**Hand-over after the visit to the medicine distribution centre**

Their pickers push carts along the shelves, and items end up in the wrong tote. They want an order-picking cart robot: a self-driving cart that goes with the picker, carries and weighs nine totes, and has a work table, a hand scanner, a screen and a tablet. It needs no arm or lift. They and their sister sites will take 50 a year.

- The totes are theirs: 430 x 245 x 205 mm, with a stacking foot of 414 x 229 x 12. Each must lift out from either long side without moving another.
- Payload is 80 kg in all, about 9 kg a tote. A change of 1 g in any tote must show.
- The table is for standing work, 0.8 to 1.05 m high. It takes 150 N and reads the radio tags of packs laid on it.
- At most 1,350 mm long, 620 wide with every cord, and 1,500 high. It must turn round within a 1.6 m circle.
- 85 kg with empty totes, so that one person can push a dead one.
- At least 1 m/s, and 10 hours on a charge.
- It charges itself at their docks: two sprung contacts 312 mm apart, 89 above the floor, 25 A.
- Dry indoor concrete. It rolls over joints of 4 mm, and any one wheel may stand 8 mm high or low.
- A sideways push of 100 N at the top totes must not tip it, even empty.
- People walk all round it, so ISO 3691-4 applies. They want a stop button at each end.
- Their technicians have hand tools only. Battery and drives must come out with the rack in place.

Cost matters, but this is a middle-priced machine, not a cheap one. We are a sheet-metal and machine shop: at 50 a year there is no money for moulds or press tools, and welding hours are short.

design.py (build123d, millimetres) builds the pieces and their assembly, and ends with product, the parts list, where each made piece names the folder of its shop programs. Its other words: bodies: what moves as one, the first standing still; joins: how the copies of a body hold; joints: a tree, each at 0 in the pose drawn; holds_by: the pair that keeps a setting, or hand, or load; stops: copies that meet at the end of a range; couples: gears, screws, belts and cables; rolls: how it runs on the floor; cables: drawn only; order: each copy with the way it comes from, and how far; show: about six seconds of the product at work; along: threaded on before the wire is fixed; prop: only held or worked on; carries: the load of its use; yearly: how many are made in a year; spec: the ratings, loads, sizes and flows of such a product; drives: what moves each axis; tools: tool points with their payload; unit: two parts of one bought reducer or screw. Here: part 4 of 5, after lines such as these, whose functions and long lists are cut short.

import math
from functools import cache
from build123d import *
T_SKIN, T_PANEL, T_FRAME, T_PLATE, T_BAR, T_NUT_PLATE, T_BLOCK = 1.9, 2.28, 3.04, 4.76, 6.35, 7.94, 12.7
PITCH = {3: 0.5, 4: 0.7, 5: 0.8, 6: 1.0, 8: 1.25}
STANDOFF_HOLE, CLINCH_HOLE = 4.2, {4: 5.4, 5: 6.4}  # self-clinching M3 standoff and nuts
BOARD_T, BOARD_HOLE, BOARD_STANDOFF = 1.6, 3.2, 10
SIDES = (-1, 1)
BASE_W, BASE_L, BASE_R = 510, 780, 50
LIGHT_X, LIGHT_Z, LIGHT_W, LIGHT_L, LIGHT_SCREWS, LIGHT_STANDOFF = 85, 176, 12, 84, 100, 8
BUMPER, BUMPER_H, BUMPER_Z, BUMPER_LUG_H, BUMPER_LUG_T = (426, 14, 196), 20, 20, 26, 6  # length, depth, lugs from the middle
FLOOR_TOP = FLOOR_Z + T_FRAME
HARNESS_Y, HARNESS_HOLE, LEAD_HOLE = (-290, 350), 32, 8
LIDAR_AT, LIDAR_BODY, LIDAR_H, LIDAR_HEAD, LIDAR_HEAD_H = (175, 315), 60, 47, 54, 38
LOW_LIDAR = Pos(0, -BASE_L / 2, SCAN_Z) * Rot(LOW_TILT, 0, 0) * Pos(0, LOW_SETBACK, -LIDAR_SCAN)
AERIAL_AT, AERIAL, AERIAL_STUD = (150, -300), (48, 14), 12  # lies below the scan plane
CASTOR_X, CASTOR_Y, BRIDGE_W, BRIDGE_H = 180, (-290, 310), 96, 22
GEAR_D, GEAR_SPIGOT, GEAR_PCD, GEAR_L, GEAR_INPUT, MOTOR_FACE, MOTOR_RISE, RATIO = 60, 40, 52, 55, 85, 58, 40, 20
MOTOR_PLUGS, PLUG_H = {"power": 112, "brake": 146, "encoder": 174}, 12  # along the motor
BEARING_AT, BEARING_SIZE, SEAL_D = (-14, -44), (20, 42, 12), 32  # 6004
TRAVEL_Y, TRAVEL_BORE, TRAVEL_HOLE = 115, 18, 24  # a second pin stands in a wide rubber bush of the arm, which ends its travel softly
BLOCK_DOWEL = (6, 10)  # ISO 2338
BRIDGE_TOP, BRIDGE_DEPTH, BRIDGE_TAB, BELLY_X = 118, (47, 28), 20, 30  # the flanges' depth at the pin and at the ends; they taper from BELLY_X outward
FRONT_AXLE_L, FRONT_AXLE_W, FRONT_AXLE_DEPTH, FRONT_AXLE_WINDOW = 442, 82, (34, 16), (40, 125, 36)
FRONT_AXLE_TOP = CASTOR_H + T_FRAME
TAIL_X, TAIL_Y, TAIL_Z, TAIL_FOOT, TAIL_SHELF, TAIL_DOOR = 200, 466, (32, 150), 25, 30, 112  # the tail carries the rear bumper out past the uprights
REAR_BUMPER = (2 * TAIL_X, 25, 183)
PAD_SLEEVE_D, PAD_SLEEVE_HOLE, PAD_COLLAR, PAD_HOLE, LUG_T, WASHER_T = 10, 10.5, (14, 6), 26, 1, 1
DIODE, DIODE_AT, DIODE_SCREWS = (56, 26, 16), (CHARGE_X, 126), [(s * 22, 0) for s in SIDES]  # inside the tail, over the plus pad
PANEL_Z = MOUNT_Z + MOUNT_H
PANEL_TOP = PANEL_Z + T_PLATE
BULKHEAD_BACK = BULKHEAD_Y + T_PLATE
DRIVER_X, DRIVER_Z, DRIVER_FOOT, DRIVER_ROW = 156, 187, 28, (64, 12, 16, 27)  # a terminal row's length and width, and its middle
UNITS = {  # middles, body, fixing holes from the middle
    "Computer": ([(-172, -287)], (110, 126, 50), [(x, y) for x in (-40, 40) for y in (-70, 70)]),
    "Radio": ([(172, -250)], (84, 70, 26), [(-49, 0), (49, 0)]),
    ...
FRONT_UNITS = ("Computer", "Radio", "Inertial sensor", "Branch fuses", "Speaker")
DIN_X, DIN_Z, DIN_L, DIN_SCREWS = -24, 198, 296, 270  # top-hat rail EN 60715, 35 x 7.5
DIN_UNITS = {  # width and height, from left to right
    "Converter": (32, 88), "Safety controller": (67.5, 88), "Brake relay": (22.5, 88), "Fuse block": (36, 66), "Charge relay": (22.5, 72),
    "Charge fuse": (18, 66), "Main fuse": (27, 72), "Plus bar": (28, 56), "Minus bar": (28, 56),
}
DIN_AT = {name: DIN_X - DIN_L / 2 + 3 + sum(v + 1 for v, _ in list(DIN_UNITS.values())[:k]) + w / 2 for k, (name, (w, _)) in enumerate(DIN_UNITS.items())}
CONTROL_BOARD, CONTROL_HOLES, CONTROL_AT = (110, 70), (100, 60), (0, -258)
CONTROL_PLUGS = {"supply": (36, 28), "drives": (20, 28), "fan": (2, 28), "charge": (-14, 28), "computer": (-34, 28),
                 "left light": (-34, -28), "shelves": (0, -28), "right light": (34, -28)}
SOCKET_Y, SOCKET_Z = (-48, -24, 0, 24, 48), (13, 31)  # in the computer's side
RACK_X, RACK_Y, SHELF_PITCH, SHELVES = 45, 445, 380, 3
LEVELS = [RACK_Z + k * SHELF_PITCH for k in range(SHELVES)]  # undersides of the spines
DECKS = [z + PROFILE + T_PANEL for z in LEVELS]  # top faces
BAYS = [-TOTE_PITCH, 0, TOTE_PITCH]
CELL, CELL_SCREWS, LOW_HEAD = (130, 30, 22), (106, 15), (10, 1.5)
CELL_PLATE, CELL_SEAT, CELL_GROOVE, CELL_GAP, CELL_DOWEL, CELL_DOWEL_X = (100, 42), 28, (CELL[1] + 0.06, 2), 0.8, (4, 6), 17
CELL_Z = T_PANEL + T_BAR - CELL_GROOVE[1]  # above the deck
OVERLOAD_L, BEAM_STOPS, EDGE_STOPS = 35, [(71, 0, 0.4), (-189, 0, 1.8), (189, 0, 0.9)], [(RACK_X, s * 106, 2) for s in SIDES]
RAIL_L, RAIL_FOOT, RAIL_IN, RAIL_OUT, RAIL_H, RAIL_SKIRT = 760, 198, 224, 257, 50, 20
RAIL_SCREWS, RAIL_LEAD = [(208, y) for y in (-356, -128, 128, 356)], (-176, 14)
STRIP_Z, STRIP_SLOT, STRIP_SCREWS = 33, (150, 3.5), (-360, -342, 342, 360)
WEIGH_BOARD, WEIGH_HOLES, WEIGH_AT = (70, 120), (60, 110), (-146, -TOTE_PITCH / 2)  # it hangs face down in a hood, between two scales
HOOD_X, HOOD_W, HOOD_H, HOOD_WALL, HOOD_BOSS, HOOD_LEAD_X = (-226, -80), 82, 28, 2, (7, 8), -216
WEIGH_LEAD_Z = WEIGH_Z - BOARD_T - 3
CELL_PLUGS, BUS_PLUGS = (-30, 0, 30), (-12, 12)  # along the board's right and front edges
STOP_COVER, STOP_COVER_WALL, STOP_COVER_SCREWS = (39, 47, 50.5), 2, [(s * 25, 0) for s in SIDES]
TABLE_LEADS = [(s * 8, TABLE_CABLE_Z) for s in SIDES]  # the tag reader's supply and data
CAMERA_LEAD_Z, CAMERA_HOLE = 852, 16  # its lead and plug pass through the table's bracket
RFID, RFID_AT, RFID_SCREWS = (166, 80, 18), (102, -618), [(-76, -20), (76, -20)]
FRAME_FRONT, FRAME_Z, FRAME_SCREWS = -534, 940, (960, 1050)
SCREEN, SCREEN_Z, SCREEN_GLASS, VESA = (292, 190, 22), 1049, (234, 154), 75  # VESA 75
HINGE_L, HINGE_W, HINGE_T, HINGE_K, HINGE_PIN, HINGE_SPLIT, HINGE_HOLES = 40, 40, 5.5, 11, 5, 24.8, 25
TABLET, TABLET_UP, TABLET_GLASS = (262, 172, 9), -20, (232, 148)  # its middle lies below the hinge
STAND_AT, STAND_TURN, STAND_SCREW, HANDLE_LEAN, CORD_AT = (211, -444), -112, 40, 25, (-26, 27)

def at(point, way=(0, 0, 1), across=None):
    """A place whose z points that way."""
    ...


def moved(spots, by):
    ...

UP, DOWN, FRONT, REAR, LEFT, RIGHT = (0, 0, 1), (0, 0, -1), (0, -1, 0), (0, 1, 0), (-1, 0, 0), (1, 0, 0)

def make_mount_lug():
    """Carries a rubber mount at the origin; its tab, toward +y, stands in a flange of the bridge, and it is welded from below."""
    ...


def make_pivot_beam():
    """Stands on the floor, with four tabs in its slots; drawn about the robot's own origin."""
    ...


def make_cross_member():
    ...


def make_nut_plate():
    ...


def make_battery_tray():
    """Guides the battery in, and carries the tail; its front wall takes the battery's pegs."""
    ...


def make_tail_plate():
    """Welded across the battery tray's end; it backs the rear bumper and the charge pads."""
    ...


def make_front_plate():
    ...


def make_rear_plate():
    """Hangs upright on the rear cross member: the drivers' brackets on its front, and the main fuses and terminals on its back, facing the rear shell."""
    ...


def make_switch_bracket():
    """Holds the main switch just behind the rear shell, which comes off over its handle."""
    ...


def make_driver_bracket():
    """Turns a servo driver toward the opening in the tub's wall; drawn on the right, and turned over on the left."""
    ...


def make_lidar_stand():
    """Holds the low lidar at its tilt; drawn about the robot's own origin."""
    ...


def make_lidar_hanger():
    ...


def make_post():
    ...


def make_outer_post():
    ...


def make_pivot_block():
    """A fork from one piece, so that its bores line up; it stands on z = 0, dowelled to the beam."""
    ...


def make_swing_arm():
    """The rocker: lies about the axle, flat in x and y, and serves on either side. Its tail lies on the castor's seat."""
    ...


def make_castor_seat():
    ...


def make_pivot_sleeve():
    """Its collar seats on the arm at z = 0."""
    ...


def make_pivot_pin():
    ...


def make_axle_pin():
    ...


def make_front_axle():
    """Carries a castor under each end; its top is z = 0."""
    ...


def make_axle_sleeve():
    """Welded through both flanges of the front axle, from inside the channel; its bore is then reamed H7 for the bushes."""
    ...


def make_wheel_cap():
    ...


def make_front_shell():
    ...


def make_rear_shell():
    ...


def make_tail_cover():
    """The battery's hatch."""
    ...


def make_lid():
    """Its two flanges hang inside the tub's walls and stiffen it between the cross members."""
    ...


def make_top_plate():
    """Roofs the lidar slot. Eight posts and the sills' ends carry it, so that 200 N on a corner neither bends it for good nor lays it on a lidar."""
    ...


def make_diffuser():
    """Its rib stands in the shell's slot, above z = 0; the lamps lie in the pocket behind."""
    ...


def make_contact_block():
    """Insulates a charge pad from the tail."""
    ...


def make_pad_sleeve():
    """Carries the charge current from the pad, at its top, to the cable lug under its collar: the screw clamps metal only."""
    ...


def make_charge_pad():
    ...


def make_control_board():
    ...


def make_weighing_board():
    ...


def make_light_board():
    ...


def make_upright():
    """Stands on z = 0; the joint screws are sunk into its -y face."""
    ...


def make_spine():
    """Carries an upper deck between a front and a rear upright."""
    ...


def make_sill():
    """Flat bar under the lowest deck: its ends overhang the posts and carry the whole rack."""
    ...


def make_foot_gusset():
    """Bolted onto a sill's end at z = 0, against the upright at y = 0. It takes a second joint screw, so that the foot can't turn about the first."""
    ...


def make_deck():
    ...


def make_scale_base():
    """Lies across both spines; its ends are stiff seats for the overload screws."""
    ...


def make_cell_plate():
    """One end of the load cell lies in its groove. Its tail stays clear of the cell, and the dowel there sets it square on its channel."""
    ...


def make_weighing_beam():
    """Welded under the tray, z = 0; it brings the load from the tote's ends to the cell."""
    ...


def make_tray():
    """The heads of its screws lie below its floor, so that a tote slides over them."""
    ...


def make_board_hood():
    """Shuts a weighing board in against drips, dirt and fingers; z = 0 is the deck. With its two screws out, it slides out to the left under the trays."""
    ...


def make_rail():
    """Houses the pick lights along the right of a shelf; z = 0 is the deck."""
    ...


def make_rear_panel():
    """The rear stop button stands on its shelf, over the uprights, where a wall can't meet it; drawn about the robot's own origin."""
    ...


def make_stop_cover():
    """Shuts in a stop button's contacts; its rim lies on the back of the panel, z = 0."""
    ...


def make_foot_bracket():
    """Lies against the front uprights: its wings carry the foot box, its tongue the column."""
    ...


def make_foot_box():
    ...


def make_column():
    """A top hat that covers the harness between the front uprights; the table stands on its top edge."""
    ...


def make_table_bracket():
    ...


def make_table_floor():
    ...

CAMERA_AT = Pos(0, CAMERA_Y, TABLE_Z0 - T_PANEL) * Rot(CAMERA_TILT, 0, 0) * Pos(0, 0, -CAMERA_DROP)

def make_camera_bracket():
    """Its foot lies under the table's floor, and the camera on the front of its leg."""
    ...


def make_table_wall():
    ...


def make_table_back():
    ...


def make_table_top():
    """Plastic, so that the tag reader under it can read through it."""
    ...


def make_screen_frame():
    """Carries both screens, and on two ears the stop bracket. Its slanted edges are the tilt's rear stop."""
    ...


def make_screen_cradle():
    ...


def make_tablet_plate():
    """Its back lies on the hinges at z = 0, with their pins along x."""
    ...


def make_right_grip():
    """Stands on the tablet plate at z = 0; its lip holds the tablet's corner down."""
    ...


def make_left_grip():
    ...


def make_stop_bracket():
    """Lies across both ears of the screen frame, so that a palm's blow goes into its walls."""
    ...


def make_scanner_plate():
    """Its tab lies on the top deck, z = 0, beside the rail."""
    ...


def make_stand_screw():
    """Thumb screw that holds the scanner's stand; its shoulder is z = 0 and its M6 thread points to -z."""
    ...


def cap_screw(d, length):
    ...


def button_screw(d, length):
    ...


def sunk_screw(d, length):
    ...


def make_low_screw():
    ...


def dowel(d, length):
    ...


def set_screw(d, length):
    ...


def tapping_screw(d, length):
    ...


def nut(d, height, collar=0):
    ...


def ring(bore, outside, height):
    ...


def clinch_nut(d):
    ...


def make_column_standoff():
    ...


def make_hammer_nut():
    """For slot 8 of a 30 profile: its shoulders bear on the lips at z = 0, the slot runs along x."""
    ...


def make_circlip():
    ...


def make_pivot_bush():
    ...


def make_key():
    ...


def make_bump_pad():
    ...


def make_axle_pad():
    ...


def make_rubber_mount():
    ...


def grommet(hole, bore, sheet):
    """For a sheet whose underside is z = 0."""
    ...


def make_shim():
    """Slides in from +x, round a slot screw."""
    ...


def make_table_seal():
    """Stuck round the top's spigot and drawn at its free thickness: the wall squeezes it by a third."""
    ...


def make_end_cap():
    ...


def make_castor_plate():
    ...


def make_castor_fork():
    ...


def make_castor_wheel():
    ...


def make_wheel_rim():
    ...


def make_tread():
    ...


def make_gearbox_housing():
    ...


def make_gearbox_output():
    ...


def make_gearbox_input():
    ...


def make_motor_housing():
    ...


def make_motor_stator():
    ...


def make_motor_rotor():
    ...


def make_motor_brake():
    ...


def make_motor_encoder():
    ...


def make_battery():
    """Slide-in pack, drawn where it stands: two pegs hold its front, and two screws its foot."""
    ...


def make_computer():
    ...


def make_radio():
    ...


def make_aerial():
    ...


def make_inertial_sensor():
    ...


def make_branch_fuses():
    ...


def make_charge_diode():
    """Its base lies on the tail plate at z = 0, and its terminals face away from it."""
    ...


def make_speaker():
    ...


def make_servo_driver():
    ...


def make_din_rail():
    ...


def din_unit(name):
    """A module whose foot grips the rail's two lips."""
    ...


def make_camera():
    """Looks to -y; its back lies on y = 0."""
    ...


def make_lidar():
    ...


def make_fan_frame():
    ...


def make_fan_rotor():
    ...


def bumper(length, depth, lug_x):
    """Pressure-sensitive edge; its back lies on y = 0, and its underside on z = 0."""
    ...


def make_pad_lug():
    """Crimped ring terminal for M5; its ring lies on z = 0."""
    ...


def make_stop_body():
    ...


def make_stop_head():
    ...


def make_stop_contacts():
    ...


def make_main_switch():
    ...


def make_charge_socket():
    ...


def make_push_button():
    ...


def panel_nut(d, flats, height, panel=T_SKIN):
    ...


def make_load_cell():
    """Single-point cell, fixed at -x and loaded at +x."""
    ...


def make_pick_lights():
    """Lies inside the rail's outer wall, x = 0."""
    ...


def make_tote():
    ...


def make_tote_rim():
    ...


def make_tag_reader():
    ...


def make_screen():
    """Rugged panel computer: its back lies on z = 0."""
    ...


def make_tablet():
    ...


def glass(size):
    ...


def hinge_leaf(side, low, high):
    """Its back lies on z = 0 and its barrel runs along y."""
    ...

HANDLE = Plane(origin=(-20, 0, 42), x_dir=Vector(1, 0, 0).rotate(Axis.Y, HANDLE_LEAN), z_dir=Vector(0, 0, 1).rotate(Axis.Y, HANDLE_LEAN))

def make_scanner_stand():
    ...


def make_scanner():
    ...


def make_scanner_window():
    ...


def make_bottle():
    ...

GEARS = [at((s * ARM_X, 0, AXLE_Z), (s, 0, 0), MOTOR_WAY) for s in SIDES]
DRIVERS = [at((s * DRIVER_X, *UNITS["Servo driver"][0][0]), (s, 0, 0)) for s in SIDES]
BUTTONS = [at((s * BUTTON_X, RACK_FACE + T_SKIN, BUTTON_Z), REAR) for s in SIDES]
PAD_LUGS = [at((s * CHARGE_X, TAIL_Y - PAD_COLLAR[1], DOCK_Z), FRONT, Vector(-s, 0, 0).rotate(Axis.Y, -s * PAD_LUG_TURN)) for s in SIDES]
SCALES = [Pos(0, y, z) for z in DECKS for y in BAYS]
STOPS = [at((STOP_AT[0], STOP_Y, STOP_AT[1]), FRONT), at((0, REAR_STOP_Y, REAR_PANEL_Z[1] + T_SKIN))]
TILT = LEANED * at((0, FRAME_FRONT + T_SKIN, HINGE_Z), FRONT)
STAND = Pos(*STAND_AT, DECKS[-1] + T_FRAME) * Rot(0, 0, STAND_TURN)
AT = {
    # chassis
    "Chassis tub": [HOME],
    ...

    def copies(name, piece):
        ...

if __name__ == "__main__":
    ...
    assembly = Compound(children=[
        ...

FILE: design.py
        *copies("Mount lug", make_mount_lug()),  # Mount lug
        *copies("Pivot beam", make_pivot_beam()),  # Pivot beam
        *copies("Battery tray", make_battery_tray()),  # Battery tray
        *copies("Tail plate", make_tail_plate()),  # Tail plate
        *copies("Cross member", make_cross_member()),  # Cross member
        *copies("Nut plate", make_nut_plate()),  # Nut plate
        *copies("Wall nut", clinch_nut(4)),  # Wall nut
        *copies("Chassis nut", clinch_nut(5)),  # Chassis nut
        *copies("Post nut", clinch_nut(5)),  # Post nut
        *copies("Tail nut", clinch_nut(4)),  # Tail nut
        *copies("Castor plate", make_castor_plate()),  # Castor plate
        *copies("Castor fork", make_castor_fork()),  # Castor fork
        *copies("Castor wheel", make_castor_wheel()),  # Castor wheel
        *copies("Castor bolt", cap_screw(8, 20)),  # Castor bolt
        *copies("Castor nut", nut(8, 6.8, 2.4)),  # Castor nut
        *copies("Front axle", make_front_axle()),  # Front axle
        *copies("Axle sleeve", make_axle_sleeve()),  # Axle sleeve
        *copies("Axle bush", make_pivot_bush()),  # Axle bush
        *copies("Axle pad", make_axle_pad()),  # Axle pad
        *copies("Axle pin", make_axle_pin()),  # Axle pin
        *copies("Axle circlip", make_circlip()),  # Axle circlip
        *copies("Pivot block", make_pivot_block()),  # Pivot block
        *copies("Block dowel", dowel(*BLOCK_DOWEL)),  # Block dowel
        *copies("Block screw", button_screw(6, 12)),  # Block screw
        *copies("Swing arm", make_swing_arm()),  # Swing arm
        *copies("Castor seat", make_castor_seat()),  # Castor seat
        *copies("Pivot sleeve", make_pivot_sleeve()),  # Pivot sleeve
        *copies("Pivot bush", make_pivot_bush()),  # Pivot bush
        *copies("Travel bush", ring(TRAVEL_BORE, TRAVEL_HOLE - 0.1, T_BLOCK)),  # Travel bush
        *copies("Pivot pin", make_pivot_pin()),  # Pivot pin
        *copies("Circlip", make_circlip()),  # Circlip
        *copies("Gearbox housing", make_gearbox_housing()),  # Gearbox housing
        *copies("Gearbox output", make_gearbox_output()),  # Gearbox output
        *copies("Gearbox input", make_gearbox_input()),  # Gearbox input
        *copies("Bearing outer ring", ring(28, *BEARING_SIZE[1:])),  # Bearing outer ring
        *copies("Bearing inner ring", ring(BEARING_SIZE[0], 27.9, BEARING_SIZE[2])),  # Bearing inner ring
        *copies("Output seal", ring(BEARING_SIZE[0] - 1.4, SEAL_D, 4)),  # Output seal
        *copies("Motor housing", make_motor_housing()),  # Motor housing
        *copies("Motor stator", make_motor_stator()),  # Motor stator
        *copies("Motor rotor", make_motor_rotor()),  # Motor rotor
        *copies("Motor brake", make_motor_brake()),  # Motor brake
        *copies("Motor encoder", make_motor_encoder()),  # Motor encoder
        *copies("Gearbox screw", cap_screw(5, 20)),  # Gearbox screw
        *copies("Key", make_key()),  # Key
        *copies("Wheel rim", make_wheel_rim()),  # Wheel rim
        *copies("Tread", make_tread()),  # Tread
        *copies("Wheel cap", make_wheel_cap()),  # Wheel cap
        *copies("Wheel screw", cap_screw(5, 16)),  # Wheel screw
        *copies("Battery", make_battery()),  # Battery
        *copies("Battery screw", button_screw(5, 10)),  # Battery screw
        *copies("Rubber mount", make_rubber_mount()),  # Rubber mount
        *copies("Mount nut", nut(6, 5.2, 1.8)),  # Mount nut
        *copies("Mount screw", button_screw(6, 10)),  # Mount screw
        *copies("Front plate", make_front_plate()),  # Front plate
        *copies("Rear plate", make_rear_plate()),  # Rear plate
        *copies("Rear plate screw", button_screw(5, 12)),  # Rear plate screw
        *copies("Computer", make_computer()),  # Computer
        *copies("Radio", make_radio()),  # Radio
        *copies("Inertial sensor", make_inertial_sensor()),  # Inertial sensor
        *copies("Branch fuses", make_branch_fuses()),  # Branch fuses
        *copies("Speaker", make_speaker()),  # Speaker
        *copies("Driver bracket", make_driver_bracket()),  # Driver bracket
        *copies("Driver nut", clinch_nut(4)),  # Driver nut
        *copies("Servo driver", make_servo_driver()),  # Servo driver
        *copies("Driver screw", cap_screw(4, 10)),  # Driver screw
        *copies("Front unit screw", cap_screw(4, 8)),  # Front unit screw
        *copies("Rear unit screw", cap_screw(4, 8)),  # Rear unit screw
        *copies("DIN rail", make_din_rail()),  # DIN rail
        *copies("DIN screw", cap_screw(4, 6)),  # DIN screw
        *copies("Converter", din_unit("Converter")),  # Converter
        *copies("Safety controller", din_unit("Safety controller")),  # Safety controller
        *copies("Brake relay", din_unit("Brake relay")),  # Brake relay
        *copies("Fuse block", din_unit("Fuse block")),  # Fuse block
        *copies("Charge relay", din_unit("Charge relay")),  # Charge relay
        *copies("Charge fuse", din_unit("Charge fuse")),  # Charge fuse
        *copies("Main fuse", din_unit("Main fuse")),  # Main fuse
        *copies("Plus bar", din_unit("Plus bar")),  # Plus bar
        *copies("Minus bar", din_unit("Minus bar")),  # Minus bar
        *copies("Fan frame", make_fan_frame()),  # Fan frame
        *copies("Fan rotor", make_fan_rotor()),  # Fan rotor
        *copies("Fan screw", tapping_screw(4.2, 16)),  # Fan screw
        *copies("Switch bracket", make_switch_bracket()),  # Switch bracket
        *copies("Main switch", make_main_switch()),  # Main switch
        *copies("Main switch nut", panel_nut(22, 27, 5, T_PANEL)),  # Main switch nut
        *copies("Control board", make_control_board()),  # Control board
        *copies("Board standoff", ring(3, STANDOFF_HOLE, BOARD_STANDOFF)),  # Board standoff
        *copies("Board screw", button_screw(3, 6)),  # Board screw
        *copies("Camera bracket", make_camera_bracket()),  # Camera bracket
        *copies("Camera", make_camera()),  # Camera
        *copies("Camera screw", button_screw(3, 6)),  # Camera screw
        *copies("Camera foot screw", button_screw(4, 8)),  # Camera foot screw
        *copies("Camera grommet", grommet(CAMERA_HOLE, 13, T_FRAME)),  # Camera grommet
        *copies("Lid", make_lid()),  # Lid
        *copies("Lid screw", button_screw(5, 8)),  # Lid screw
        *copies("Aerial", make_aerial()),  # Aerial
        *copies("Aerial nut", panel_nut(AERIAL_STUD, 17, 4, T_PANEL)),  # Aerial nut
        *copies("Lidar hanger", make_lidar_hanger()),  # Lidar hanger
        *copies("Hanger nut", clinch_nut(4)),  # Hanger nut
        *copies("Lidar stand", make_lidar_stand()),  # Lidar stand
        *copies("Lidar", make_lidar()),  # Lidar
        *copies("Lidar screw", button_screw(4, 8)),  # Lidar screw
        *copies("Hanger screw", button_screw(4, 8)),  # Hanger screw
        *copies("Post", make_post()),  # Post
        *copies("Outer post", make_outer_post()),  # Outer post
        *copies("Top plate", make_top_plate()),  # Top plate
        *copies("Outer post screw", cap_screw(5, 55)),  # Outer post screw
        *copies("Top plate screw", button_screw(5, 16)),  # Top plate screw
        *copies("Lid grommet", grommet(HARNESS_HOLE, 27, T_PANEL)),  # Lid grommet
        *copies("Deck grommet", grommet(HARNESS_HOLE, 27, T_PANEL)),  # Deck grommet
        *copies("Front shell", make_front_shell()),  # Front shell
        *copies("Rear shell", make_rear_shell()),  # Rear shell
        *copies("Shell screw", button_screw(4, 8)),  # Shell screw
        *copies("Diffuser", make_diffuser()),  # Diffuser
        *copies("Light board", make_light_board()),  # Light board
        *copies("Light standoff", ring(3, STANDOFF_HOLE, LIGHT_STANDOFF)),  # Light standoff
        *copies("Light screw", button_screw(3, 8)),  # Light screw
        *copies("Bumper", bumper(*BUMPER)),  # Bumper
        *copies("Bumper nut", clinch_nut(4)),  # Bumper nut
        *copies("Bumper screw", button_screw(4, 16)),  # Bumper screw
        *copies("Rear bumper", bumper(*REAR_BUMPER)),  # Rear bumper
        *copies("Contact block", make_contact_block()),  # Contact block
        *copies("Contact block screw", sunk_screw(4, 20)),  # Contact block screw
        *copies("Charge pad", make_charge_pad()),  # Charge pad
        *copies("Pad sleeve", make_pad_sleeve()),  # Pad sleeve
        *copies("Pad screw", sunk_screw(5, 30)),  # Pad screw
        *copies("Pad lug", make_pad_lug()),  # Pad lug
        *copies("Pad washer", ring(5.3, 10, WASHER_T)),  # Pad washer
        *copies("Pad nut", nut(5, 4.7, 1.5)),  # Pad nut
        *copies("Charge diode", make_charge_diode()),  # Charge diode
        *copies("Diode screw", button_screw(4, 8)),  # Diode screw
        *copies("Charge socket", make_charge_socket()),  # Charge socket
        *copies("Charge socket nut", panel_nut(22, 27, 5, T_PANEL)),  # Charge socket nut
        *copies("Tail cover", make_tail_cover()),  # Tail cover
        *copies("Tail screw", button_screw(4, 8)),  # Tail screw
        *copies("Sill", make_sill()),  # Sill
        *copies("Sill screw", button_screw(6, 16)),  # Sill screw
        *copies("Spine screw", button_screw(6, 12)),  # Spine screw
        *copies("Spine", make_spine()),  # Spine
        *copies("Upright", make_upright()),  # Upright
        *copies("End cap", make_end_cap()),  # End cap
        *copies("Joint screw", cap_screw(8, 35)),  # Joint screw
        *copies("Foot gusset", make_foot_gusset()),  # Foot gusset
        *copies("Gusset screw", cap_screw(8, 35)),  # Gusset screw
        *copies("Gusset bolt", button_screw(8, 45)),  # Gusset bolt
        *copies("Hammer nut", make_hammer_nut()),  # Hammer nut
        *copies("Slot screw", button_screw(6, 10)),  # Slot screw
        *copies("Shim", make_shim()),  # Shim
        *copies("Deck", make_deck()),  # Deck
        *copies("Post bolt", sunk_screw(8, 90)),  # Post bolt
        *copies("Scale base", make_scale_base()),  # Scale base
        *copies("Base screw", button_screw(4, 8)),  # Base screw
        *copies("Cell plate", make_cell_plate()),  # Cell plate
        *copies("Cell dowel", dowel(*CELL_DOWEL)),  # Cell dowel
        *copies("Load cell", make_load_cell()),  # Load cell
        *copies("Cell screw", make_low_screw()),  # Cell screw
        *copies("Weighing beam", make_weighing_beam()),  # Weighing beam
        *copies("Tray", make_tray()),  # Tray
        *copies("Tray screw", make_low_screw()),  # Tray screw
        *copies("Board hood", make_board_hood()),  # Board hood
        *copies("Weighing board", make_weighing_board()),  # Weighing board
        *copies("Weighing board screw", tapping_screw(2.9, 9.5)),  # Weighing board screw
        *copies("Hood screw", cap_screw(4, 35)),  # Hood screw
        *copies("Rail", make_rail()),  # Rail
        *copies("Deck clinch nut", clinch_nut(4)),  # Deck clinch nut
        *copies("Rail screw", button_screw(4, 8)),  # Rail screw
        *copies("Overload screw", set_screw(4, OVERLOAD_L)),  # Overload screw
        *copies("Overload nut", clinch_nut(4)),  # Overload nut
        *copies("Lead grommet", grommet(LEAD_HOLE, 5, T_SKIN)),  # Lead grommet
        *copies("Pick lights", make_pick_lights()),  # Pick lights
        *copies("Strip screw", button_screw(3, 8)),  # Strip screw
        *copies("Tote", make_tote()),  # Tote
        *copies("Tote rim", make_tote_rim()),  # Tote rim
        *copies("Rear panel", make_rear_panel()),  # Rear panel
        *copies("Reset button", make_push_button()),  # Reset button
        *copies("Reset nut", panel_nut(19, 22, 3)),  # Reset nut
        *copies("Release button", make_push_button()),  # Release button
        *copies("Release nut", panel_nut(19, 22, 3)),  # Release nut
        *copies("Stop body", make_stop_body()),  # Stop body
        *copies("Stop head", make_stop_head()),  # Stop head
        *copies("Stop nut", panel_nut(22, 27, 6)),  # Stop nut
        *copies("Stop contacts", make_stop_contacts()),  # Stop contacts
        *copies("Stop cover", make_stop_cover()),  # Stop cover
        *copies("Stop cover screw", tapping_screw(2.9, 13)),  # Stop cover screw

        *copies("Foot bracket", make_foot_bracket()),  # Foot bracket
        *copies("Foot box", make_foot_box()),  # Foot box
        *copies("Foot screw", button_screw(4, 8)),  # Foot screw
        *copies("Column standoff", make_column_standoff()),  # Column standoff
        *copies("Column", make_column()),  # Column
        *copies("Column screw", button_screw(4, 6)),  # Column screw
        *copies("Table bracket", make_table_bracket()),  # Table bracket
        *copies("Table floor", make_table_floor()),  # Table floor
        *copies("Table wall", make_table_wall()),  # Table wall
        *copies("Table back", make_table_back()),  # Table back
        *copies("Table top", make_table_top()),  # Table top
        *copies("Table seal", make_table_seal()),  # Table seal
        *copies("Table screw", button_screw(4, 12)),  # Table screw
        *copies("Tag reader", make_tag_reader()),  # Tag reader
        *copies("Reader screw", sunk_screw(3, 10)),  # Reader screw
        *copies("Bottle", make_bottle()),  # Bottle
        *copies("Screen frame", make_screen_frame()),  # Screen frame
        *copies("Frame nut", clinch_nut(4)),  # Frame nut
        *copies("Frame grommet", grommet(HARNESS_HOLE, 27, T_SKIN)),  # Frame grommet
        *copies("Bump pad", make_bump_pad()),  # Bump pad
        *copies("Screen cradle", make_screen_cradle()),  # Screen cradle
        *copies("Screen", make_screen()),  # Screen
        *copies("Screen glass", glass(SCREEN_GLASS)),  # Screen glass
        *copies("Screen screw", button_screw(4, 10)),  # Screen screw
        *copies("Hinge fixed leaf", hinge_leaf(-1, -HINGE_L / 2, HINGE_SPLIT - HINGE_L / 2)),  # Hinge fixed leaf
        *copies("Hinge moving leaf", hinge_leaf(1, HINGE_SPLIT - HINGE_L / 2 + 0.2, HINGE_L / 2)),  # Hinge moving leaf
        *copies("Hinge screw", sunk_screw(4, 10)),  # Hinge screw
        *copies("Tablet plate", make_tablet_plate()),  # Tablet plate
        *copies("Tablet", make_tablet()),  # Tablet
        *copies("Tablet glass", glass(TABLET_GLASS)),  # Tablet glass
        *copies("Left grip", make_left_grip()),  # Left grip
        *copies("Right grip", make_right_grip()),  # Right grip
        *copies("Grip screw", tapping_screw(2.9, 13)),  # Grip screw
        *copies("Stop bracket", make_stop_bracket()),  # Stop bracket
        *copies("Stop bracket screw", button_screw(4, 10)),  # Stop bracket screw
        *copies("Scanner plate", make_scanner_plate()),  # Scanner plate
        *copies("Scanner plate screw", button_screw(4, 8)),  # Scanner plate screw
        *copies("Scanner stand", make_scanner_stand()),  # Scanner stand
        *copies("Stand screw", make_stand_screw()),  # Stand screw
        *copies("Scanner", make_scanner()),  # Scanner
        *copies("Scanner window", make_scanner_window()),  # Scanner window
    ])


# ================================================================ the product
STEEL, TURNING_STEEL, STAINLESS = "mild steel S235", "free-cutting steel 11SMnPb30", "stainless steel 303"
SHEET_AL, BAR_AL, PROFILE_AL = "aluminium 5052-H32", "aluminium 6061-T6", "aluminium 6063-T6"
WHITE, LIGHT_GREY, MID_GREY, GREY, DARK, ANODISED = "#f0f0ea paint", "#b4b4b0 paint", "#8c8c88 paint", "#70726e paint", "#46464a paint", "anodised aluminium"
CASTOR = "swivel castor, top plate 77 x 67, 75 x 25 crowned polyurethane, 75 kg"
GEARMOTOR = "brushless servo motor 60 mm, 24 V 200 W 3000 rpm, with 1 N m brake, encoder and right-angle planetary gearbox 20:1"
DRIVE_WHEEL = "drive wheel 150 x 40, polyurethane 92 Shore A cast and bonded on an aluminium centre, bore 16 H7 with keyway, 200 kg"
RELEASE_BUTTON, CHARGE_INLET = "sealed steel push button, held to act, for a 19 mm hole, 24 V 2 A", "keyed touch-proof charger socket with cap, 2 poles of 30 A and 2 inhibit contacts that the plug opens, for a 22 mm hole"
AXIAL_FAN, TORQUE_HINGE = "case fan 60 mm square, 25 deep, 24 V 2 W", "torque hinge 40 x 40, left, 1.2 N m, for M4"
STOP_BUTTON, PUSH_BUTTON = "emergency stop button 22 mm, 30 mm head, twist release, 2 NC", "sealed steel reset button for a 19 mm hole, 24 V 2 A"
ISOLATOR, BOX = "battery main switch 63 A 48 V, for a 22 mm hole", "corrugated polypropylene tote 430 x 245 x 205 with rim frame and stacking foot"
PANEL_PC, TOUCH_TABLET = "rugged 10.1 inch touch computer, 12 V 20 W, VESA 75, Ethernet, three USB that give 5 V 3 A besides", "10.5 inch tablet, USB 5 V 10 W"
HAND_SCANNER, PUCK = "corded 2D barcode scanner, USB 5 V 2 W", "low-profile Wi-Fi aerial, 48 x 14, M12 stud"


def made(folder, material, finish, **more):
    return {"folder": folder, "material": material, "finish": finish, **more}


def unit(name, material, finish, grams, threads=None):
    return {"bought": name, "material": material, "finish": finish, "grams": grams, **({"threads": threads} if threads else {})}


def thread(d, start, way, length, male=False, pitch=None):
    return {"male": male, "d": d, "pitch": pitch or PITCH[d], "from": list(Vector(start)), "to": list(Vector(start) + Vector(way) * length)}


def every(*names):
    return [f"{name}-{k + 1}" for name in names for k in range(len(AT[name]))]


def share(k, of, *names):
    """Of each name, the copies in share k when they are dealt out in that many equal runs."""
    return [copy for name in names for copy in every(name)[k * len(AT[name]) // of:(k + 1) * len(AT[name]) // of]]


def some(name, first, last):
    return every(name)[first - 1:last]


def point(place, local=(0, 0, 0)):
    return list((place * Pos(local)).position)


def outward(place):
    return list(place.z_axis.direction)


def put(copies, way=UP, travel=60):
    return {"put": [copies] if isinstance(copies, str) else copies, "from": list(way), "travel": travel}


def drive_in(copies, travel=40):
    """Steps for screws, nuts and pins that come in along their own axes, one step for each direction."""
    ways = {}
    for copy in copies:
        name, _, number = copy.rpartition("-")
        ways.setdefault(tuple(round(v, 6) + 0 for v in outward(AT[name][int(number) - 1])), []).append(copy)
    return [put(group, way, travel) for way, group in ways.items()]


def group(name, *steps):
    return {"group": name, "steps": list(steps)}


def back(way):
    return [-v for v in way]


HANDS = ("left", "right")  # as seen from the table's end
CORNERS = ("front left", "rear left", "front right", "rear right")
ON_ARM = ("Gearbox housing", "Bearing outer ring", "Output seal", "Motor housing", "Motor stator", "Motor brake", "Motor encoder")
ON_WHEEL, ON_ROTOR = ("Gearbox output", "Bearing inner ring"), ("Motor rotor", "Gearbox input")
TILT_WAY = outward(TILT)


def castor_steps(k):
    nuts, bolts = share(k, 4, "Castor nut"), share(k, 4, "Castor bolt") if k % 2 else []  # the front bolts come with their axle
    return [put(share(k, 4, "Castor plate", "Castor fork", "Castor wheel"), DOWN, 100), *drive_in(bolts, 30),
            *[{"put": pair, "path": [[0, 0, -16], [s * 20, 0, 0], [0, 0, -100]]} for pair, s in zip((nuts[:2], nuts[2:]), SIDES)]]


def front_axle_steps():
    """The axle is lowered behind the bridge, slid forward over the floor and raised into it. The castors' bolts hang in it, and a key holds them through the bridge."""
    drop = FRONT_AXLE_TOP - (BRIDGE_TOP - BRIDGE_DEPTH[0] + FLOOR_TOP + FRONT_AXLE_DEPTH[0]) / 2
    return [
        group("front axle", put("Front axle-1"), put("Axle sleeve-1", FRONT, 100), *drive_in(every("Axle bush")), put(every("Axle pad")),
              *drive_in(share(0, 4, "Castor bolt") + share(2, 4, "Castor bolt"), 30)),
        {"put": ["@front axle"], "path": [[0, 0, -drop], [0, 170, 0], [0, 0, 260]]}, put("Axle pin-1", FRONT, 160), *drive_in(every("Axle circlip"), 10),
        *castor_steps(0), *castor_steps(2),
    ]


def module_steps(k):
    s, n, hand = SIDES[k], k + 1, HANDS[k]
    out = (s, 0, 0)
    return [
        group(f"{hand} arm", put(f"Swing arm-{n}"), put(f"Castor seat-{n}", DOWN), put(f"Pivot sleeve-{n}", back(out), 70), *drive_in(share(k, 2, "Pivot bush", "Travel bush"))),
        group(f"{hand} rocker", put(f"Pivot block-{n}"), put(share(k, 2, "Block dowel"), DOWN, 20), put(f"@{hand} arm"), put(share(k, 2, "Pivot pin"), out, 100), *drive_in(share(k, 2, "Circlip"), 10)),
        {"put": [f"@{hand} rocker"], "path": [[0, 0, 60], [-s * CASTOR_X, 0, 0], [0, 520, 0]]}, *drive_in(share(k, 2, "Block screw")), *castor_steps(2 * k + 1),
        group(f"{hand} gearmotor", put(share(k, 2, *ON_ARM, *ON_WHEEL, *ON_ROTOR)), *drive_in([f"Key-{n}"], 10)),
        {"put": [f"@{hand} gearmotor"], "path": [[-s * 4, 0, 0], [0, 0, 6], [-s * 48, 0, 0], [0, 0, 260]]}, *drive_in(share(k, 2, "Gearbox screw"), 90),
        put(share(k, 2, "Wheel rim", "Tread"), out, 100), *drive_in([f"Wheel cap-{n}"], 80), *drive_in([f"Wheel screw-{n}"], 80),
    ]


def spine_steps(k):
    return [step for n in (2 * k - 1, 2 * k) for step in (
        group(f"spine {n}", put(f"Spine-{n}"), put(some("Hammer nut", 9 + 6 * n, 14 + 6 * n), REAR, 740)), put(f"@spine {n}", UP, 450))]


def scale_steps(n):
    """Builds a scale's base with its cell, and its tray, aside."""
    return [
        *[group(f"cell plate {m}", put(f"Cell plate-{m}"), *drive_in([f"Cell dowel-{m}"], 10)) for m in (n, n + len(SCALES))],
        group(f"scale {n}", put(f"Scale base-{n}"), put(f"@cell plate {n}"), put(f"Load cell-{n}"), *drive_in(share(n - 1, 9, "Cell screw"))),
        group(f"tray {n}", put(f"Tray-{n}"), put(f"Weighing beam-{n}", DOWN), *drive_in(share(n - 1, 9, "Overload nut"))),
    ]


def shelf_steps(k):
    n, scales = k + 1, range(3 * k + 1, 3 * k + 4)
    return [
        group(f"rail {n}", put(f"Rail-{n}"), put(f"Lead grommet-{n}", LEFT), put(f"Pick lights-{n}", DOWN), *drive_in(share(k, 3, "Strip screw"))),
        group(f"deck {n}", put(f"Deck-{n}"), put(share(k, 3, "Deck clinch nut"), DOWN), put(f"Deck grommet-{n}"), put(f"@rail {n}"), *drive_in(share(k, 3, "Rail screw"))),
        put(f"@deck {n}", UP, 900 - k * SHELF_PITCH),
        *[step for m in scales for step in (*scale_steps(m), put(f"@scale {m}"))],
        *drive_in(share(k - 1, 2, "Spine screw") if k else every("Sill screw")), *drive_in(share(k, 3, "Base screw")),
        *([put("Scanner plate-1"), *drive_in(every("Scanner plate screw"))] if n == SHELVES else []),
        *[step for m in scales for step in (put(f"@cell plate {m + len(SCALES)}"), put(f"@tray {m}"))], *drive_in(share(k, 3, "Tray screw", "Overload screw"), 45),
        group(f"hood {n}", put(f"Board hood-{n}"), put(f"Weighing board-{n}", DOWN), *drive_in(share(k, 3, "Weighing board screw"))),
        put(f"@hood {n}", LEFT, 180), *drive_in(share(k, 3, "Hood screw"), 45),
    ]


def stop_steps(k):
    way = outward(STOPS[k])
    return [put(share(k, 2, "Stop body", "Stop head"), way, 30), put(f"Stop nut-{k + 1}", back(way), 20), put(f"Stop contacts-{k + 1}", back(way), 20),
            put(f"Stop cover-{k + 1}", back(way), 55), *drive_in(share(k, 2, "Stop cover screw"), 45)]


ORDER = [
    *[group(f"cross member {n}", put(f"Cross member-{n}"), put(f"Nut plate-{n}", DOWN), *drive_in(nuts + share(n - 1, 2, "Post nut"), 6))
      for n, nuts in ((1, some("Chassis nut", 1, 2)), (2, some("Chassis nut", 3, 7)))],
    group("castor bridge", put("Castor bridge-1"), *drive_in(every("Pin plate"), 20), put(every("Mount lug")[::2], FRONT, 20), put(every("Mount lug")[1::2], REAR, 20)),
    put("Chassis tub-1"), put("@castor bridge", FRONT, 190), put("Pivot beam-1", UP, 240), put("Battery tray-1", UP, 220), put("Tail plate-1", REAR), put("@cross member 1"), put("@cross member 2"),
    *drive_in(every("Wall nut", "Bumper nut", "Tail nut") + some("Chassis nut", 8, 9), 30),
    *front_axle_steps(), *module_steps(0), *module_steps(1),
    group("low lidar", put("Lidar stand-1"), put("Lidar-3", outward(LOW_LIDAR)), *drive_in(share(2, 3, "Lidar screw"))),
    group("front electronics", put("Front plate-1"), put(every("Board standoff"), DOWN), put("Control board-1"), *drive_in(every("Board screw")),
          put(every("Rubber mount"), DOWN), *drive_in(every("Mount screw")), put(every(*FRONT_UNITS)), put("@low lidar"), *drive_in(every("Front unit screw"), 90)),
    {"put": ["@front electronics"], "path": [[0, 0, 30], [0, -220, 0]]}, *drive_in(every("Mount nut"), 100),
    group("main switch", put("Switch bracket-1"), put("Main switch-1", REAR), put("Main switch nut-1", FRONT)),
    *[group(f"driver bracket {k + 1}", put(f"Driver bracket-{k + 1}"), *drive_in(share(k, 2, "Driver nut"), 10)) for k in range(2)],
    group("rear electronics", put("Rear plate-1"), put("DIN rail-1", REAR), *drive_in(every("DIN screw")), *[put(f"{name}-1", RIGHT, DIN_L) for name in DIN_UNITS],
          put(every("Fan frame", "Fan rotor"), REAR), *drive_in(every("Fan screw")), put("@driver bracket 1", FRONT), put("@driver bracket 2", FRONT), put("@main switch", REAR), *drive_in(every("Rear unit screw")),
          *drive_in(every("Servo driver")), *drive_in(every("Driver screw"))),
    put("@rear electronics", REAR, 400), *drive_in(every("Rear plate screw")),
    *[step for n in (1, 2) for step in (
        group(f"charge pad {n}", put(f"Contact block-{n}"), put(f"Charge pad-{n}", REAR), put(f"Pad sleeve-{n}", FRONT), *drive_in([f"Pad screw-{n}"])), put(f"@charge pad {n}", REAR))],
    *drive_in(every("Contact block screw")), *[put(every(name), FRONT, 20) for name in ("Pad lug", "Pad washer", "Pad nut")],
    put("Charge diode-1", FRONT, 30), *drive_in(every("Diode screw")),
    put("Charge socket-1", REAR), put("Charge socket nut-1", FRONT, 30), put("Rear bumper-1", REAR), *drive_in(share(1, 2, "Bumper screw")),
    *[group(f"lidar {k + 1}", put(f"Lidar hanger-{k + 1}"), *drive_in(share(k, 2, "Hanger nut")), put(f"Lidar-{k + 1}"), *drive_in(share(k, 3, "Lidar screw"))) for k in range(2)],
    group("lid", put("Lid-1"), put(every("Lid grommet", "Aerial")), put("Aerial nut-1", DOWN), put("@lidar 1", DOWN), put("@lidar 2", DOWN), *drive_in(every("Hanger screw"))),
    group("top plate", put("Top plate-1"), put(every("Sill")), *drive_in(every("Top plate screw"))),
    put("@lid", UP, 100), *drive_in(every("Lid screw")), put(every("Post", "Outer post")), put("@top plate"), *drive_in(every("Post bolt", "Outer post screw"), 110),
    *shelf_steps(0),
    put(share(0, 2, "Upright"), FRONT), put(share(1, 2, "Upright"), REAR), put(some("Hammer nut", 1, 14), UP, 780), *drive_in(share(0, 3, "Joint screw"), 50),
    put(every("Foot gusset")), *drive_in(every("Gusset screw", "Gusset bolt"), 50),
    *[step for k in (1, 2) for step in (*spine_steps(k), *drive_in(share(k, 3, "Joint screw"), 50), *shelf_steps(k))],
    put(every("End cap")),
    group("rear panel", put("Rear panel-1"), *stop_steps(1), put(every("Reset button", "Release button"), REAR), put(every("Reset nut", "Release nut"), FRONT, 40)),
    put("@rear panel", REAR, 80), *drive_in(some("Slot screw", 11, 14)),
    put("Foot bracket-1", FRONT, 80), *drive_in(some("Slot screw", 1, 2)), *drive_in(every("Column standoff")), put("Foot box-1", FRONT, 100), *drive_in(every("Foot screw")),
    put("Column-1", FRONT), *drive_in(every("Column screw")),
    group("table top", put("Table top-1"), put("Tag reader-1", DOWN), *drive_in(every("Reader screw")), put("Table seal-1", DOWN)),
    group("camera", put("Camera bracket-1"), put("Camera-1", outward(CAMERA_AT * at((0, 0, 0), FRONT))), *drive_in(every("Camera screw"))),
    group("table", put("Table floor-1"), put("Table bracket-1", DOWN), put("Table back-1"), put("Table wall-1", FRONT, 220), put(some("Lead grommet", 4, 5), REAR), put("Camera grommet-1", FRONT, 20),
          put("@table top"), *drive_in(every("Table screw")), put("@camera", DOWN), *drive_in(every("Camera foot screw"))),
    put("@table", FRONT, 100), put(share(0, 2, "Shim"), REAR, 30), *drive_in(some("Slot screw", 3, 6)),
    group("tablet", put("Tablet plate-1"), put(every("Tablet", "Tablet glass"), TILT_WAY), put(every("Left grip", "Right grip"), TILT_WAY), *drive_in(every("Grip screw"))),
    group("console", put("Screen frame-1"), put(every("Frame nut", "Bump pad"), FRONT, 20), put("Frame grommet-1", LEFT), put("Screen cradle-1", FRONT), {"put": every("Screen", "Screen glass"), "path": [[0, 0, 20], [0, -100, 0]]}, *drive_in(every("Screen screw")),
          *[put(share(k, 2, "Hinge fixed leaf", "Hinge moving leaf"), REAR, 120) for k in range(2)], *drive_in(some("Hinge screw", 1, 4)),
          put("@tablet", TILT_WAY), *drive_in(some("Hinge screw", 5, 8)), put("Stop bracket-1", REAR), *drive_in(every("Stop bracket screw")), *stop_steps(0)),
    {"put": ["@console"], "path": [[0, 0, 70], [0, -160, 0]]}, put(share(1, 2, "Shim"), REAR, 30), *drive_in(some("Slot screw", 7, 10)),
    put("Scanner stand-1", UP, 260), *drive_in(every("Stand screw"), 20),
    put(every("Scanner", "Scanner window"), outward(STAND * HANDLE.location), 80),
    group("front shell", put("Front shell-1"), put(every("Light standoff"), FRONT), put(every("Diffuser"), REAR), put(every("Light board"), REAR), *drive_in(every("Light screw"))),
    put("@front shell", FRONT, 480), put("Bumper-1", FRONT), *drive_in(share(0, 2, "Bumper screw")), put("Rear shell-1", REAR, 520), *drive_in(every("Shell screw")),
    put("Battery-1", REAR, 460), *drive_in(every("Battery screw"), 120), put("Tail cover-1", REAR, 120), *drive_in(every("Tail screw")),
    *[{"put": share(k, 9, "Tote", "Tote rim"), "path": [[0, 0, 16], [-520, 0, 0]]} for k in range(9)],
    put("Bottle-1", FRONT, 160),
]


FRONT_LANES = {  # where each lead rises between the uprights, and where it passes the lid's grommet
    "screen supply": ((-14, -450), (-7, -5)), "reader supply": ((-4, -450), (0, -5)), "camera": ((5, -450), (7, -5)),
    "screen network": ((-22, -437), (-7, 5)), "stop": ((0, -437), (0, 5)), "shelves": ((20, -437), (7, 5)),
}


def lead(d, colour, *stations):
    """A cable through points, straight between them and rounded at each corner; a point on a moving body is (body, point)."""
    stations = [s if isinstance(s[0], str) else ("frame", s) for s in stations]
    spots = [Vector(p) for _, p in stations]
    runs = [b - a for a, b in zip(spots, spots[1:])]
    through = [[stations[0][0], list(spots[0]), list(runs[0].normalized())]]
    for k, (a, b) in enumerate(zip(runs, runs[1:]), 1):
        reach = min(4 * d, a.length * (0.9 if k == 1 else 0.48), b.length * (0.9 if k == len(runs) - 1 else 0.48))
        through += [[stations[k][0], list(spots[k] + run.normalized() * reach * s), list(run.normalized())] for run, s in ((a, -1), (b, 1))]
    return {"d": d, "finish": f"{colour} rubber", "through": through + [[stations[-1][0], list(spots[-1]), list(runs[-1].normalized())]]}


def coil(top, foot, radius, turns):
    """Points and directions round a coiled cord."""
    helix = Edge.make_helix((Vector(foot) - top).length / turns, (Vector(foot) - top).length, radius, top, Vector(foot) - top)
    return [["frame", list(helix @ (k / turns / 4)), list(helix % (k / turns / 4))] for k in range(4 * turns + 1)]


def socket(column, row, out):
    """A socket of the computer, and a point that far out from it."""
    (x, y), w = UNITS["Computer"][0][0], UNITS["Computer"][1][0]
    return [(x + w / 2 + reach, y + SOCKET_Y[column], PANEL_TOP + SOCKET_Z[row]) for reach in (-2, out)]


def plug(name, z, across=0):
    """A plug of the control board, and a point above it."""
    x, y = moved([CONTROL_PLUGS[name]], CONTROL_AT)[0]
    return [(x + across, y, height) for height in (PANEL_Z + BOARD_STANDOFF + BOARD_T, z)]


def terminal(name, across, up, y):
    """A terminal of a unit on the rail, and a point behind it."""
    return [(DIN_AT[name] + across, reach, DIN_Z + up) for reach in (BULKHEAD_BACK + DIN_UNITS[name][1] - 22, y)]


def driver(k, row, along_row, x):
    """A terminal in a driver's power (1) or signal (-1) row, and a point before it, that far from the robot's middle."""
    face = UNITS["Servo driver"][1][2] + 10
    return [point(DRIVERS[k], (DRIVER_ROW[2] + along_row, row * DRIVER_ROW[3], out)) for out in (face, x - DRIVER_X)]


def branch(side, way, z):
    """A terminal of the 12 V fuse box, and a point above it."""
    ((x, y),), (w, _, h), _ = UNITS["Branch fuses"]
    return [(x + side * (w / 2 - 5), y + 16 * way, height) for height in (PANEL_TOP + h - 14, z)]


def diode(across, y):
    """The charge diode's input (-18), sense output (0) or output (18), and a point before it."""
    return [(DIODE_AT[0] + across, reach, DIODE_AT[1]) for reach in (TAIL_Y - T_PANEL - DIODE[2], y)]


def low_lidar(x, y):
    """A socket in the back of the low lidar, and a point behind it."""
    spot = point(LOW_LIDAR, (x, LIDAR_BODY / 2, 34))
    return [spot, (x, y, spot[2])]


def motor(k, name, x):
    """A socket of a motor, and the last tie at the tub's wall: between them the lead hangs free, as the rocker swings."""
    spot = point(GEARS[k], (MOTOR_PLUGS[name], 0, GEAR_D / 2 - GEAR_INPUT + PLUG_H))
    return [(f"{HANDS[k]} arm", spot), (x, *spot[1:])]


def pad(k):
    """The barrel of a charge pad's lug, and a point in line with it."""
    return [point(PAD_LUGS[k], (reach, 0, 2.8)) for reach in (13.7, 58)]


def rear_riser(x, z):
    """From between the rear uprights, down through top plate and lid."""
    return [(x, 442, 950), (x, 442, 315), (x, HARNESS_Y[1], 315), (x, HARNESS_Y[1], z)]


def front_riser(name, z):
    """From the foot of the front uprights, under the lowest deck, and down through the lid."""
    (x, y), (u, v) = FRONT_LANES[name]
    return [(x, y, 316 + v), (u, HARNESS_Y[0] + v, 316 + v), (u, HARNESS_Y[0] + v, z)]


def lane(name, z):
    """A point between the front uprights."""
    return (*FRONT_LANES[name][0], z)


def stop_lead(k):
    """A stop button's contacts, and a point outside its cover."""
    return [point(STOPS[k] * Pos(0, 0, -(T_PLATE, T_SKIN)[k]), (0, -reach, 14 - STOP_COVER[2])) for reach in (19, (52, 43)[k])]


def reader_lead(k):
    """The tag reader's supply (0) or data (1), out through the table's back."""
    x, z = TABLE_LEADS[k]
    return [(x + 40, RFID_AT[1] + RFID[1] / 2, 907), (x + 40, -558, 902), (x, -540, z), (x, -482, z)]


def button(k):
    x, y, z = point(BUTTONS[k], (0, 0, -30))
    return [(x, y, z), (x, y - 20, z), (x, y - 20, 985)]


def light_lead(k):
    """Its loop lets the front shell come far enough off for a hand to pull the plug."""
    s = SIDES[k]
    return lead(3, "grey", *plug(f"{HANDS[k]} light", 236), (s * 34, -248, 236), (s * LIGHT_X, -248, 236), (s * LIGHT_X, -345, 236), (s * LIGHT_X, -345, LIGHT_Z),
                (s * LIGHT_X, LIGHT_STANDOFF + BOARD_T - BASE_L / 2, LIGHT_Z))


def shelf_leads(k):
    """Each lead of a weighing board has a loop, so that the hood can be drawn out from under the trays."""
    z, (x, y), (w, d) = DECKS[k], WEIGH_AT, WEIGH_BOARD
    board, under = z + WEIGH_LEAD_Z, LEVELS[k] + 6

    def bus(end):
        """From between the spines, up through the deck, to the plug that brings (0) or passes on (1) the bus."""
        s, to = -SIDES[end], y - BUS_PLUGS[end]
        return [(8 * end - 2, y + 4 * s, under + 8 * end), (8 * end - 2, y + 4 * s, z + 24), (40, y + 38 * s, board), (40, y + 74 * s, board), (-60, y + 74 * s, board), (-60, to, board), (x + d / 2 - 2, to, board)]

    if k == 0:
        feed = [*plug("shelves", 190), (7, -250, 190), (7, -250, 222), *(front_riser("shelves", h)[-1] for h in (222, under))]
    else:
        below = [(u, v, h - SHELF_PITCH) for u, v, h in bus(1)]
        feed = [*below[::-1], (20, -160, below[0][2]), lane("shelves", below[0][2]), lane("shelves", under), (4, -300, under)]
    cell, low, high, edge = z + CELL_Z + CELL[2] / 2, z - 28, z - 8, y - w / 2
    cells = [lead(3, "black", (-CELL[0] / 2, bay, cell), (u, bay, cell), (u, bay, low), (u - 10, -330, low), (u - 10, -330, high), (u - 10, -200, high), (u - 10, -200, board),
                  (x - v, -182, board), (x - v, edge + 2, board)) for bay, u, v in zip(BAYS, (-94, -114, -134), CELL_PLUGS)]
    (to, height), flat = RAIL_LEAD, z + 4
    return [lead(5, "violet", *feed, *bus(0)), *cells,
            lead(3, "grey", (x - d / 2 + 2, y, board), (HOOD_LEAD_X, y, board), (HOOD_LEAD_X, -208, board), (-190, -208, flat), (170, -208, flat), (170, -189, flat), (90, -189, flat), (90, -170, flat),
                 (175, -170, flat), (200, to, z + height), (RAIL_OUT - 8, to, z + height), (RAIL_OUT - 8, to, z + STRIP_Z - 9))]


def scanner_cord():
    start = [point(STAND * HANDLE.location), *(point(STAND, (CORD_AT[0], y, CORD_AT[1])) for y in (0, 58))]
    down = lead(3, "black", *start, (280, -436, 1080), (281, -432, 960), (281, -432, 930))
    up = lead(3, "black", (290, -430, 612), (290, -425, 585), (278, -404, 585), (270, -404, 700), (268, -404, 1060), (90, -410, 1048), (10, -410, 1048), (6, FRAME_FRONT - T_SKIN, SCREEN_Z))
    return {**down, "through": down["through"] + coil((281, -432, 915), (290, -430, 628), 10, 11) + up["through"]}


# Supply rails
#   25.6 V, 40 A: battery, main fuse, main switch, plus bar; battery to minus bar. A red and a black 6 mm2 lead go on to each driver (30 A for 1 s).
#   25.6 V, 10 A: plus bar to fuse block in 6 mm2, which the main fuse guards. Converter, safety controller with the three lidars, brake relay,
#   the drivers' logic and the control board each have their own fuse; the sixth is fed ahead of the main switch, for the brake release.
#   12 V, 10 A: converter to the branch fuses, and from them a lead each to the computer (5 A fuse, 34 W with its USB), the screen (5 A, 32 W with its USB),
#   the radio (1 A, 4 W), the tag reader (1 A, 3 W) and the speaker's amplifier (1 A, 6 W); 79 W in all.
#   5 V: USB of the computer (camera, inertial sensor) and of the screen (tablet, scanner); each board has its own converter.
#   Charge, 25 A in 6 mm2: plus pad, charge diode, charge relay, 32 A charge fuse, main fuse. The diode keeps the battery off the pads even with the relay closed.
#   The control board reads the pads on the diode's input, closes the relay only while the dock's voltage is there, and reads its mirror contact before the robot leaves.
#   The hand charger's socket joins behind the relay, and wakes a flat pack.
# What is driven or read, by what, through which cable
#   Motors: their servo drivers, orange, which start and stop the robot at 1.3 m/s2 at most. Encoders: their servo drivers, green; these pass the counts on to the safety controller.
#   Both stop buttons, both bumpers, the reset button, the three lidars' supply and field outputs, and the charge socket's inhibit contacts: the safety controller, yellow.
#   It holds the drives off while a charger's plug is in. It also watches the speed: 0.3 m/s in reverse, where the rear lidar's field covers the stop; forward, the low lidar's does.
#   On a stop the drivers ramp down; then it cuts both channels of their safe torque off inputs, yellow, and drops the brake relay.
#   Brakes: the force-guided brake relay, brown. With the relay dropped, the release button lifts them for as long as it is held, so that a dead robot can be pushed.
#   CAN, violet, is one line from the top weighing board (jumper set) through control board and drivers to the battery (terminated); the computer is a short stub.
#   Lidars, radio and screen: the computer's Ethernet, blue. Camera, inertial sensor and the speaker's sound: its USB, black. Tablet, scanner and the tag reader's data: the screen's USB, black.
#   Fan, light bars and charge relay: outputs of the control board, grey. Load cells and pick lights: the shelf's weighing board.
# Each cable but the single power leads has all the cores that its unit needs. The motors' leads are tied to the tub's slots, the loom down the middle to both cross members,
# and the risers in the profiles' slots; ties and plugs aren't drawn
CABLES = [
    # battery, main fuse, main switch and the two bars
    lead(5, "red", (56, 386, 126), (56, 404, 126), (108, 408, 134), (108, 332, 170), *terminal("Main fuse", -1, -40, 308)[::-1]),
    lead(5, "black", (72, 386, 126), (72, 404, 126), (116, 404, 126), *terminal("Minus bar", 10, -40, 296)[::-1]),
    lead(5, "red", *terminal("Main fuse", 7, 30, 316), (160, 324, 182), (160, 343.5, 182)),
    lead(5, "red", (160, 343.5, 170), (160, 324, 170), *terminal("Plus bar", 6, 28, 308)[::-1]),
    # drives: supply, motors, encoders and brakes
    lead(5, "red", *terminal("Plus bar", -10, -40, 308), (68, 308, 246), (-180, 308, 246), (-180, 308, 158), (-212, 250, 142), *driver(0, 1, 22, 216)[::-1]),
    lead(5, "black", *terminal("Minus bar", -6, -40, 316), (12, 384, 178), (-140, 384, 166), (-228, 236, 142), *driver(0, 1, 8, 232)[::-1]),
    lead(5, "red", *terminal("Plus bar", 6, -28, 296), (164, 284, 154), (236, 226, 138), *driver(1, 1, 22, 232)[::-1]),
    lead(5, "black", *terminal("Minus bar", 6, -28, 292), (164, 292, 170), (192, 240, 214), (232, 240, 214), *driver(1, 1, 8, 232)[::-1]),
    lead(7, "orange", *driver(0, 1, -20, 240), (-240, 52, 186), *motor(0, "power", -240)[::-1]),
    lead(5, "green", *driver(0, -1, -26, 240), *motor(0, "encoder", -240)[::-1]),
    lead(4, "brown", *terminal("Brake relay", -8, -40, 332), (-100, 340, 178), (-240, 340, 170), (-240, 244, 138), (-240, 76, 138), (-232, 16, 169), *motor(0, "brake", -232)[::-1]),
    lead(7, "orange", *driver(1, 1, -20, 240), *motor(1, "power", 236)[::-1]),
    lead(5, "green", *driver(1, -1, -26, 228), *motor(1, "encoder", 232)[::-1]),
    lead(4, "brown", *terminal("Brake relay", 4, -40, 340), (108, 340, 158), (244, 216, 130), (244, 88, 130), (244, 88, 169), *motor(1, "brake", 244)[::-1]),
    # charging
    lead(5, "red", *pad(1), (108, 424, 56), (138, 424, 88), *diode(-18, 424)[::-1]),
    lead(5, "red", *diode(18, 428), (104, 332, 154), *terminal("Charge relay", -4, -40, 312)[::-1]),
    lead(2, "grey", *diode(0, 440), (112, 408, 146), (112, 208, 146), (100, 208, 202), (-12, 208, 202), *plug("charge", 202, 2)[::-1]),
    lead(5, "black", *pad(0), (-112, 420, 56), (-112, 420, 100), (-112, 380, 100), (-112, 380, 162), (56, 380, 174), *terminal("Minus bar", 10, 28, 304)[::-1]),
    lead(5, "red", *terminal("Charge relay", 0, 40, 312), (52, 312, 238), (52, 344, 238), *terminal("Charge fuse", -4, 28, 344)[::-1]),
    lead(5, "red", *terminal("Charge fuse", 2, -29, 320), *terminal("Main fuse", -6, 40, 316)[::-1]),
    lead(5, "red", (-160, 440, 126), (-160, 380, 126), *terminal("Charge fuse", 4, 40, 304)[::-1]),
    lead(5, "black", (-152, 440, 126), (-152, 384, 126), (-124, 384, 218), *terminal("Minus bar", 10, 40, 380)[::-1]),
    # fuse block and what it feeds
    lead(5, "red", *terminal("Plus bar", -10, 40, 292), (68, 324, 246), *terminal("Fuse block", 10, 40, 324)[::-1]),
    lead(5, "black", *terminal("Minus bar", -6, 28, 292), (48, 348, 246), *terminal("Fuse block", 2, 28, 304)[::-1]),
    lead(5, "red", *terminal("Charge fuse", -6, -40, 304), *terminal("Fuse block", 10, -28, 304)[::-1]),
    lead(4, "grey", *terminal("Fuse block", -14, 40, 352), *terminal("Converter", 9, 40, 352)[::-1]),
    lead(4, "grey", *terminal("Fuse block", -14, 28, 324), (-44, 336, 198), (-76, 336, 198), *terminal("Safety controller", 26, 28, 336)[::-1]),
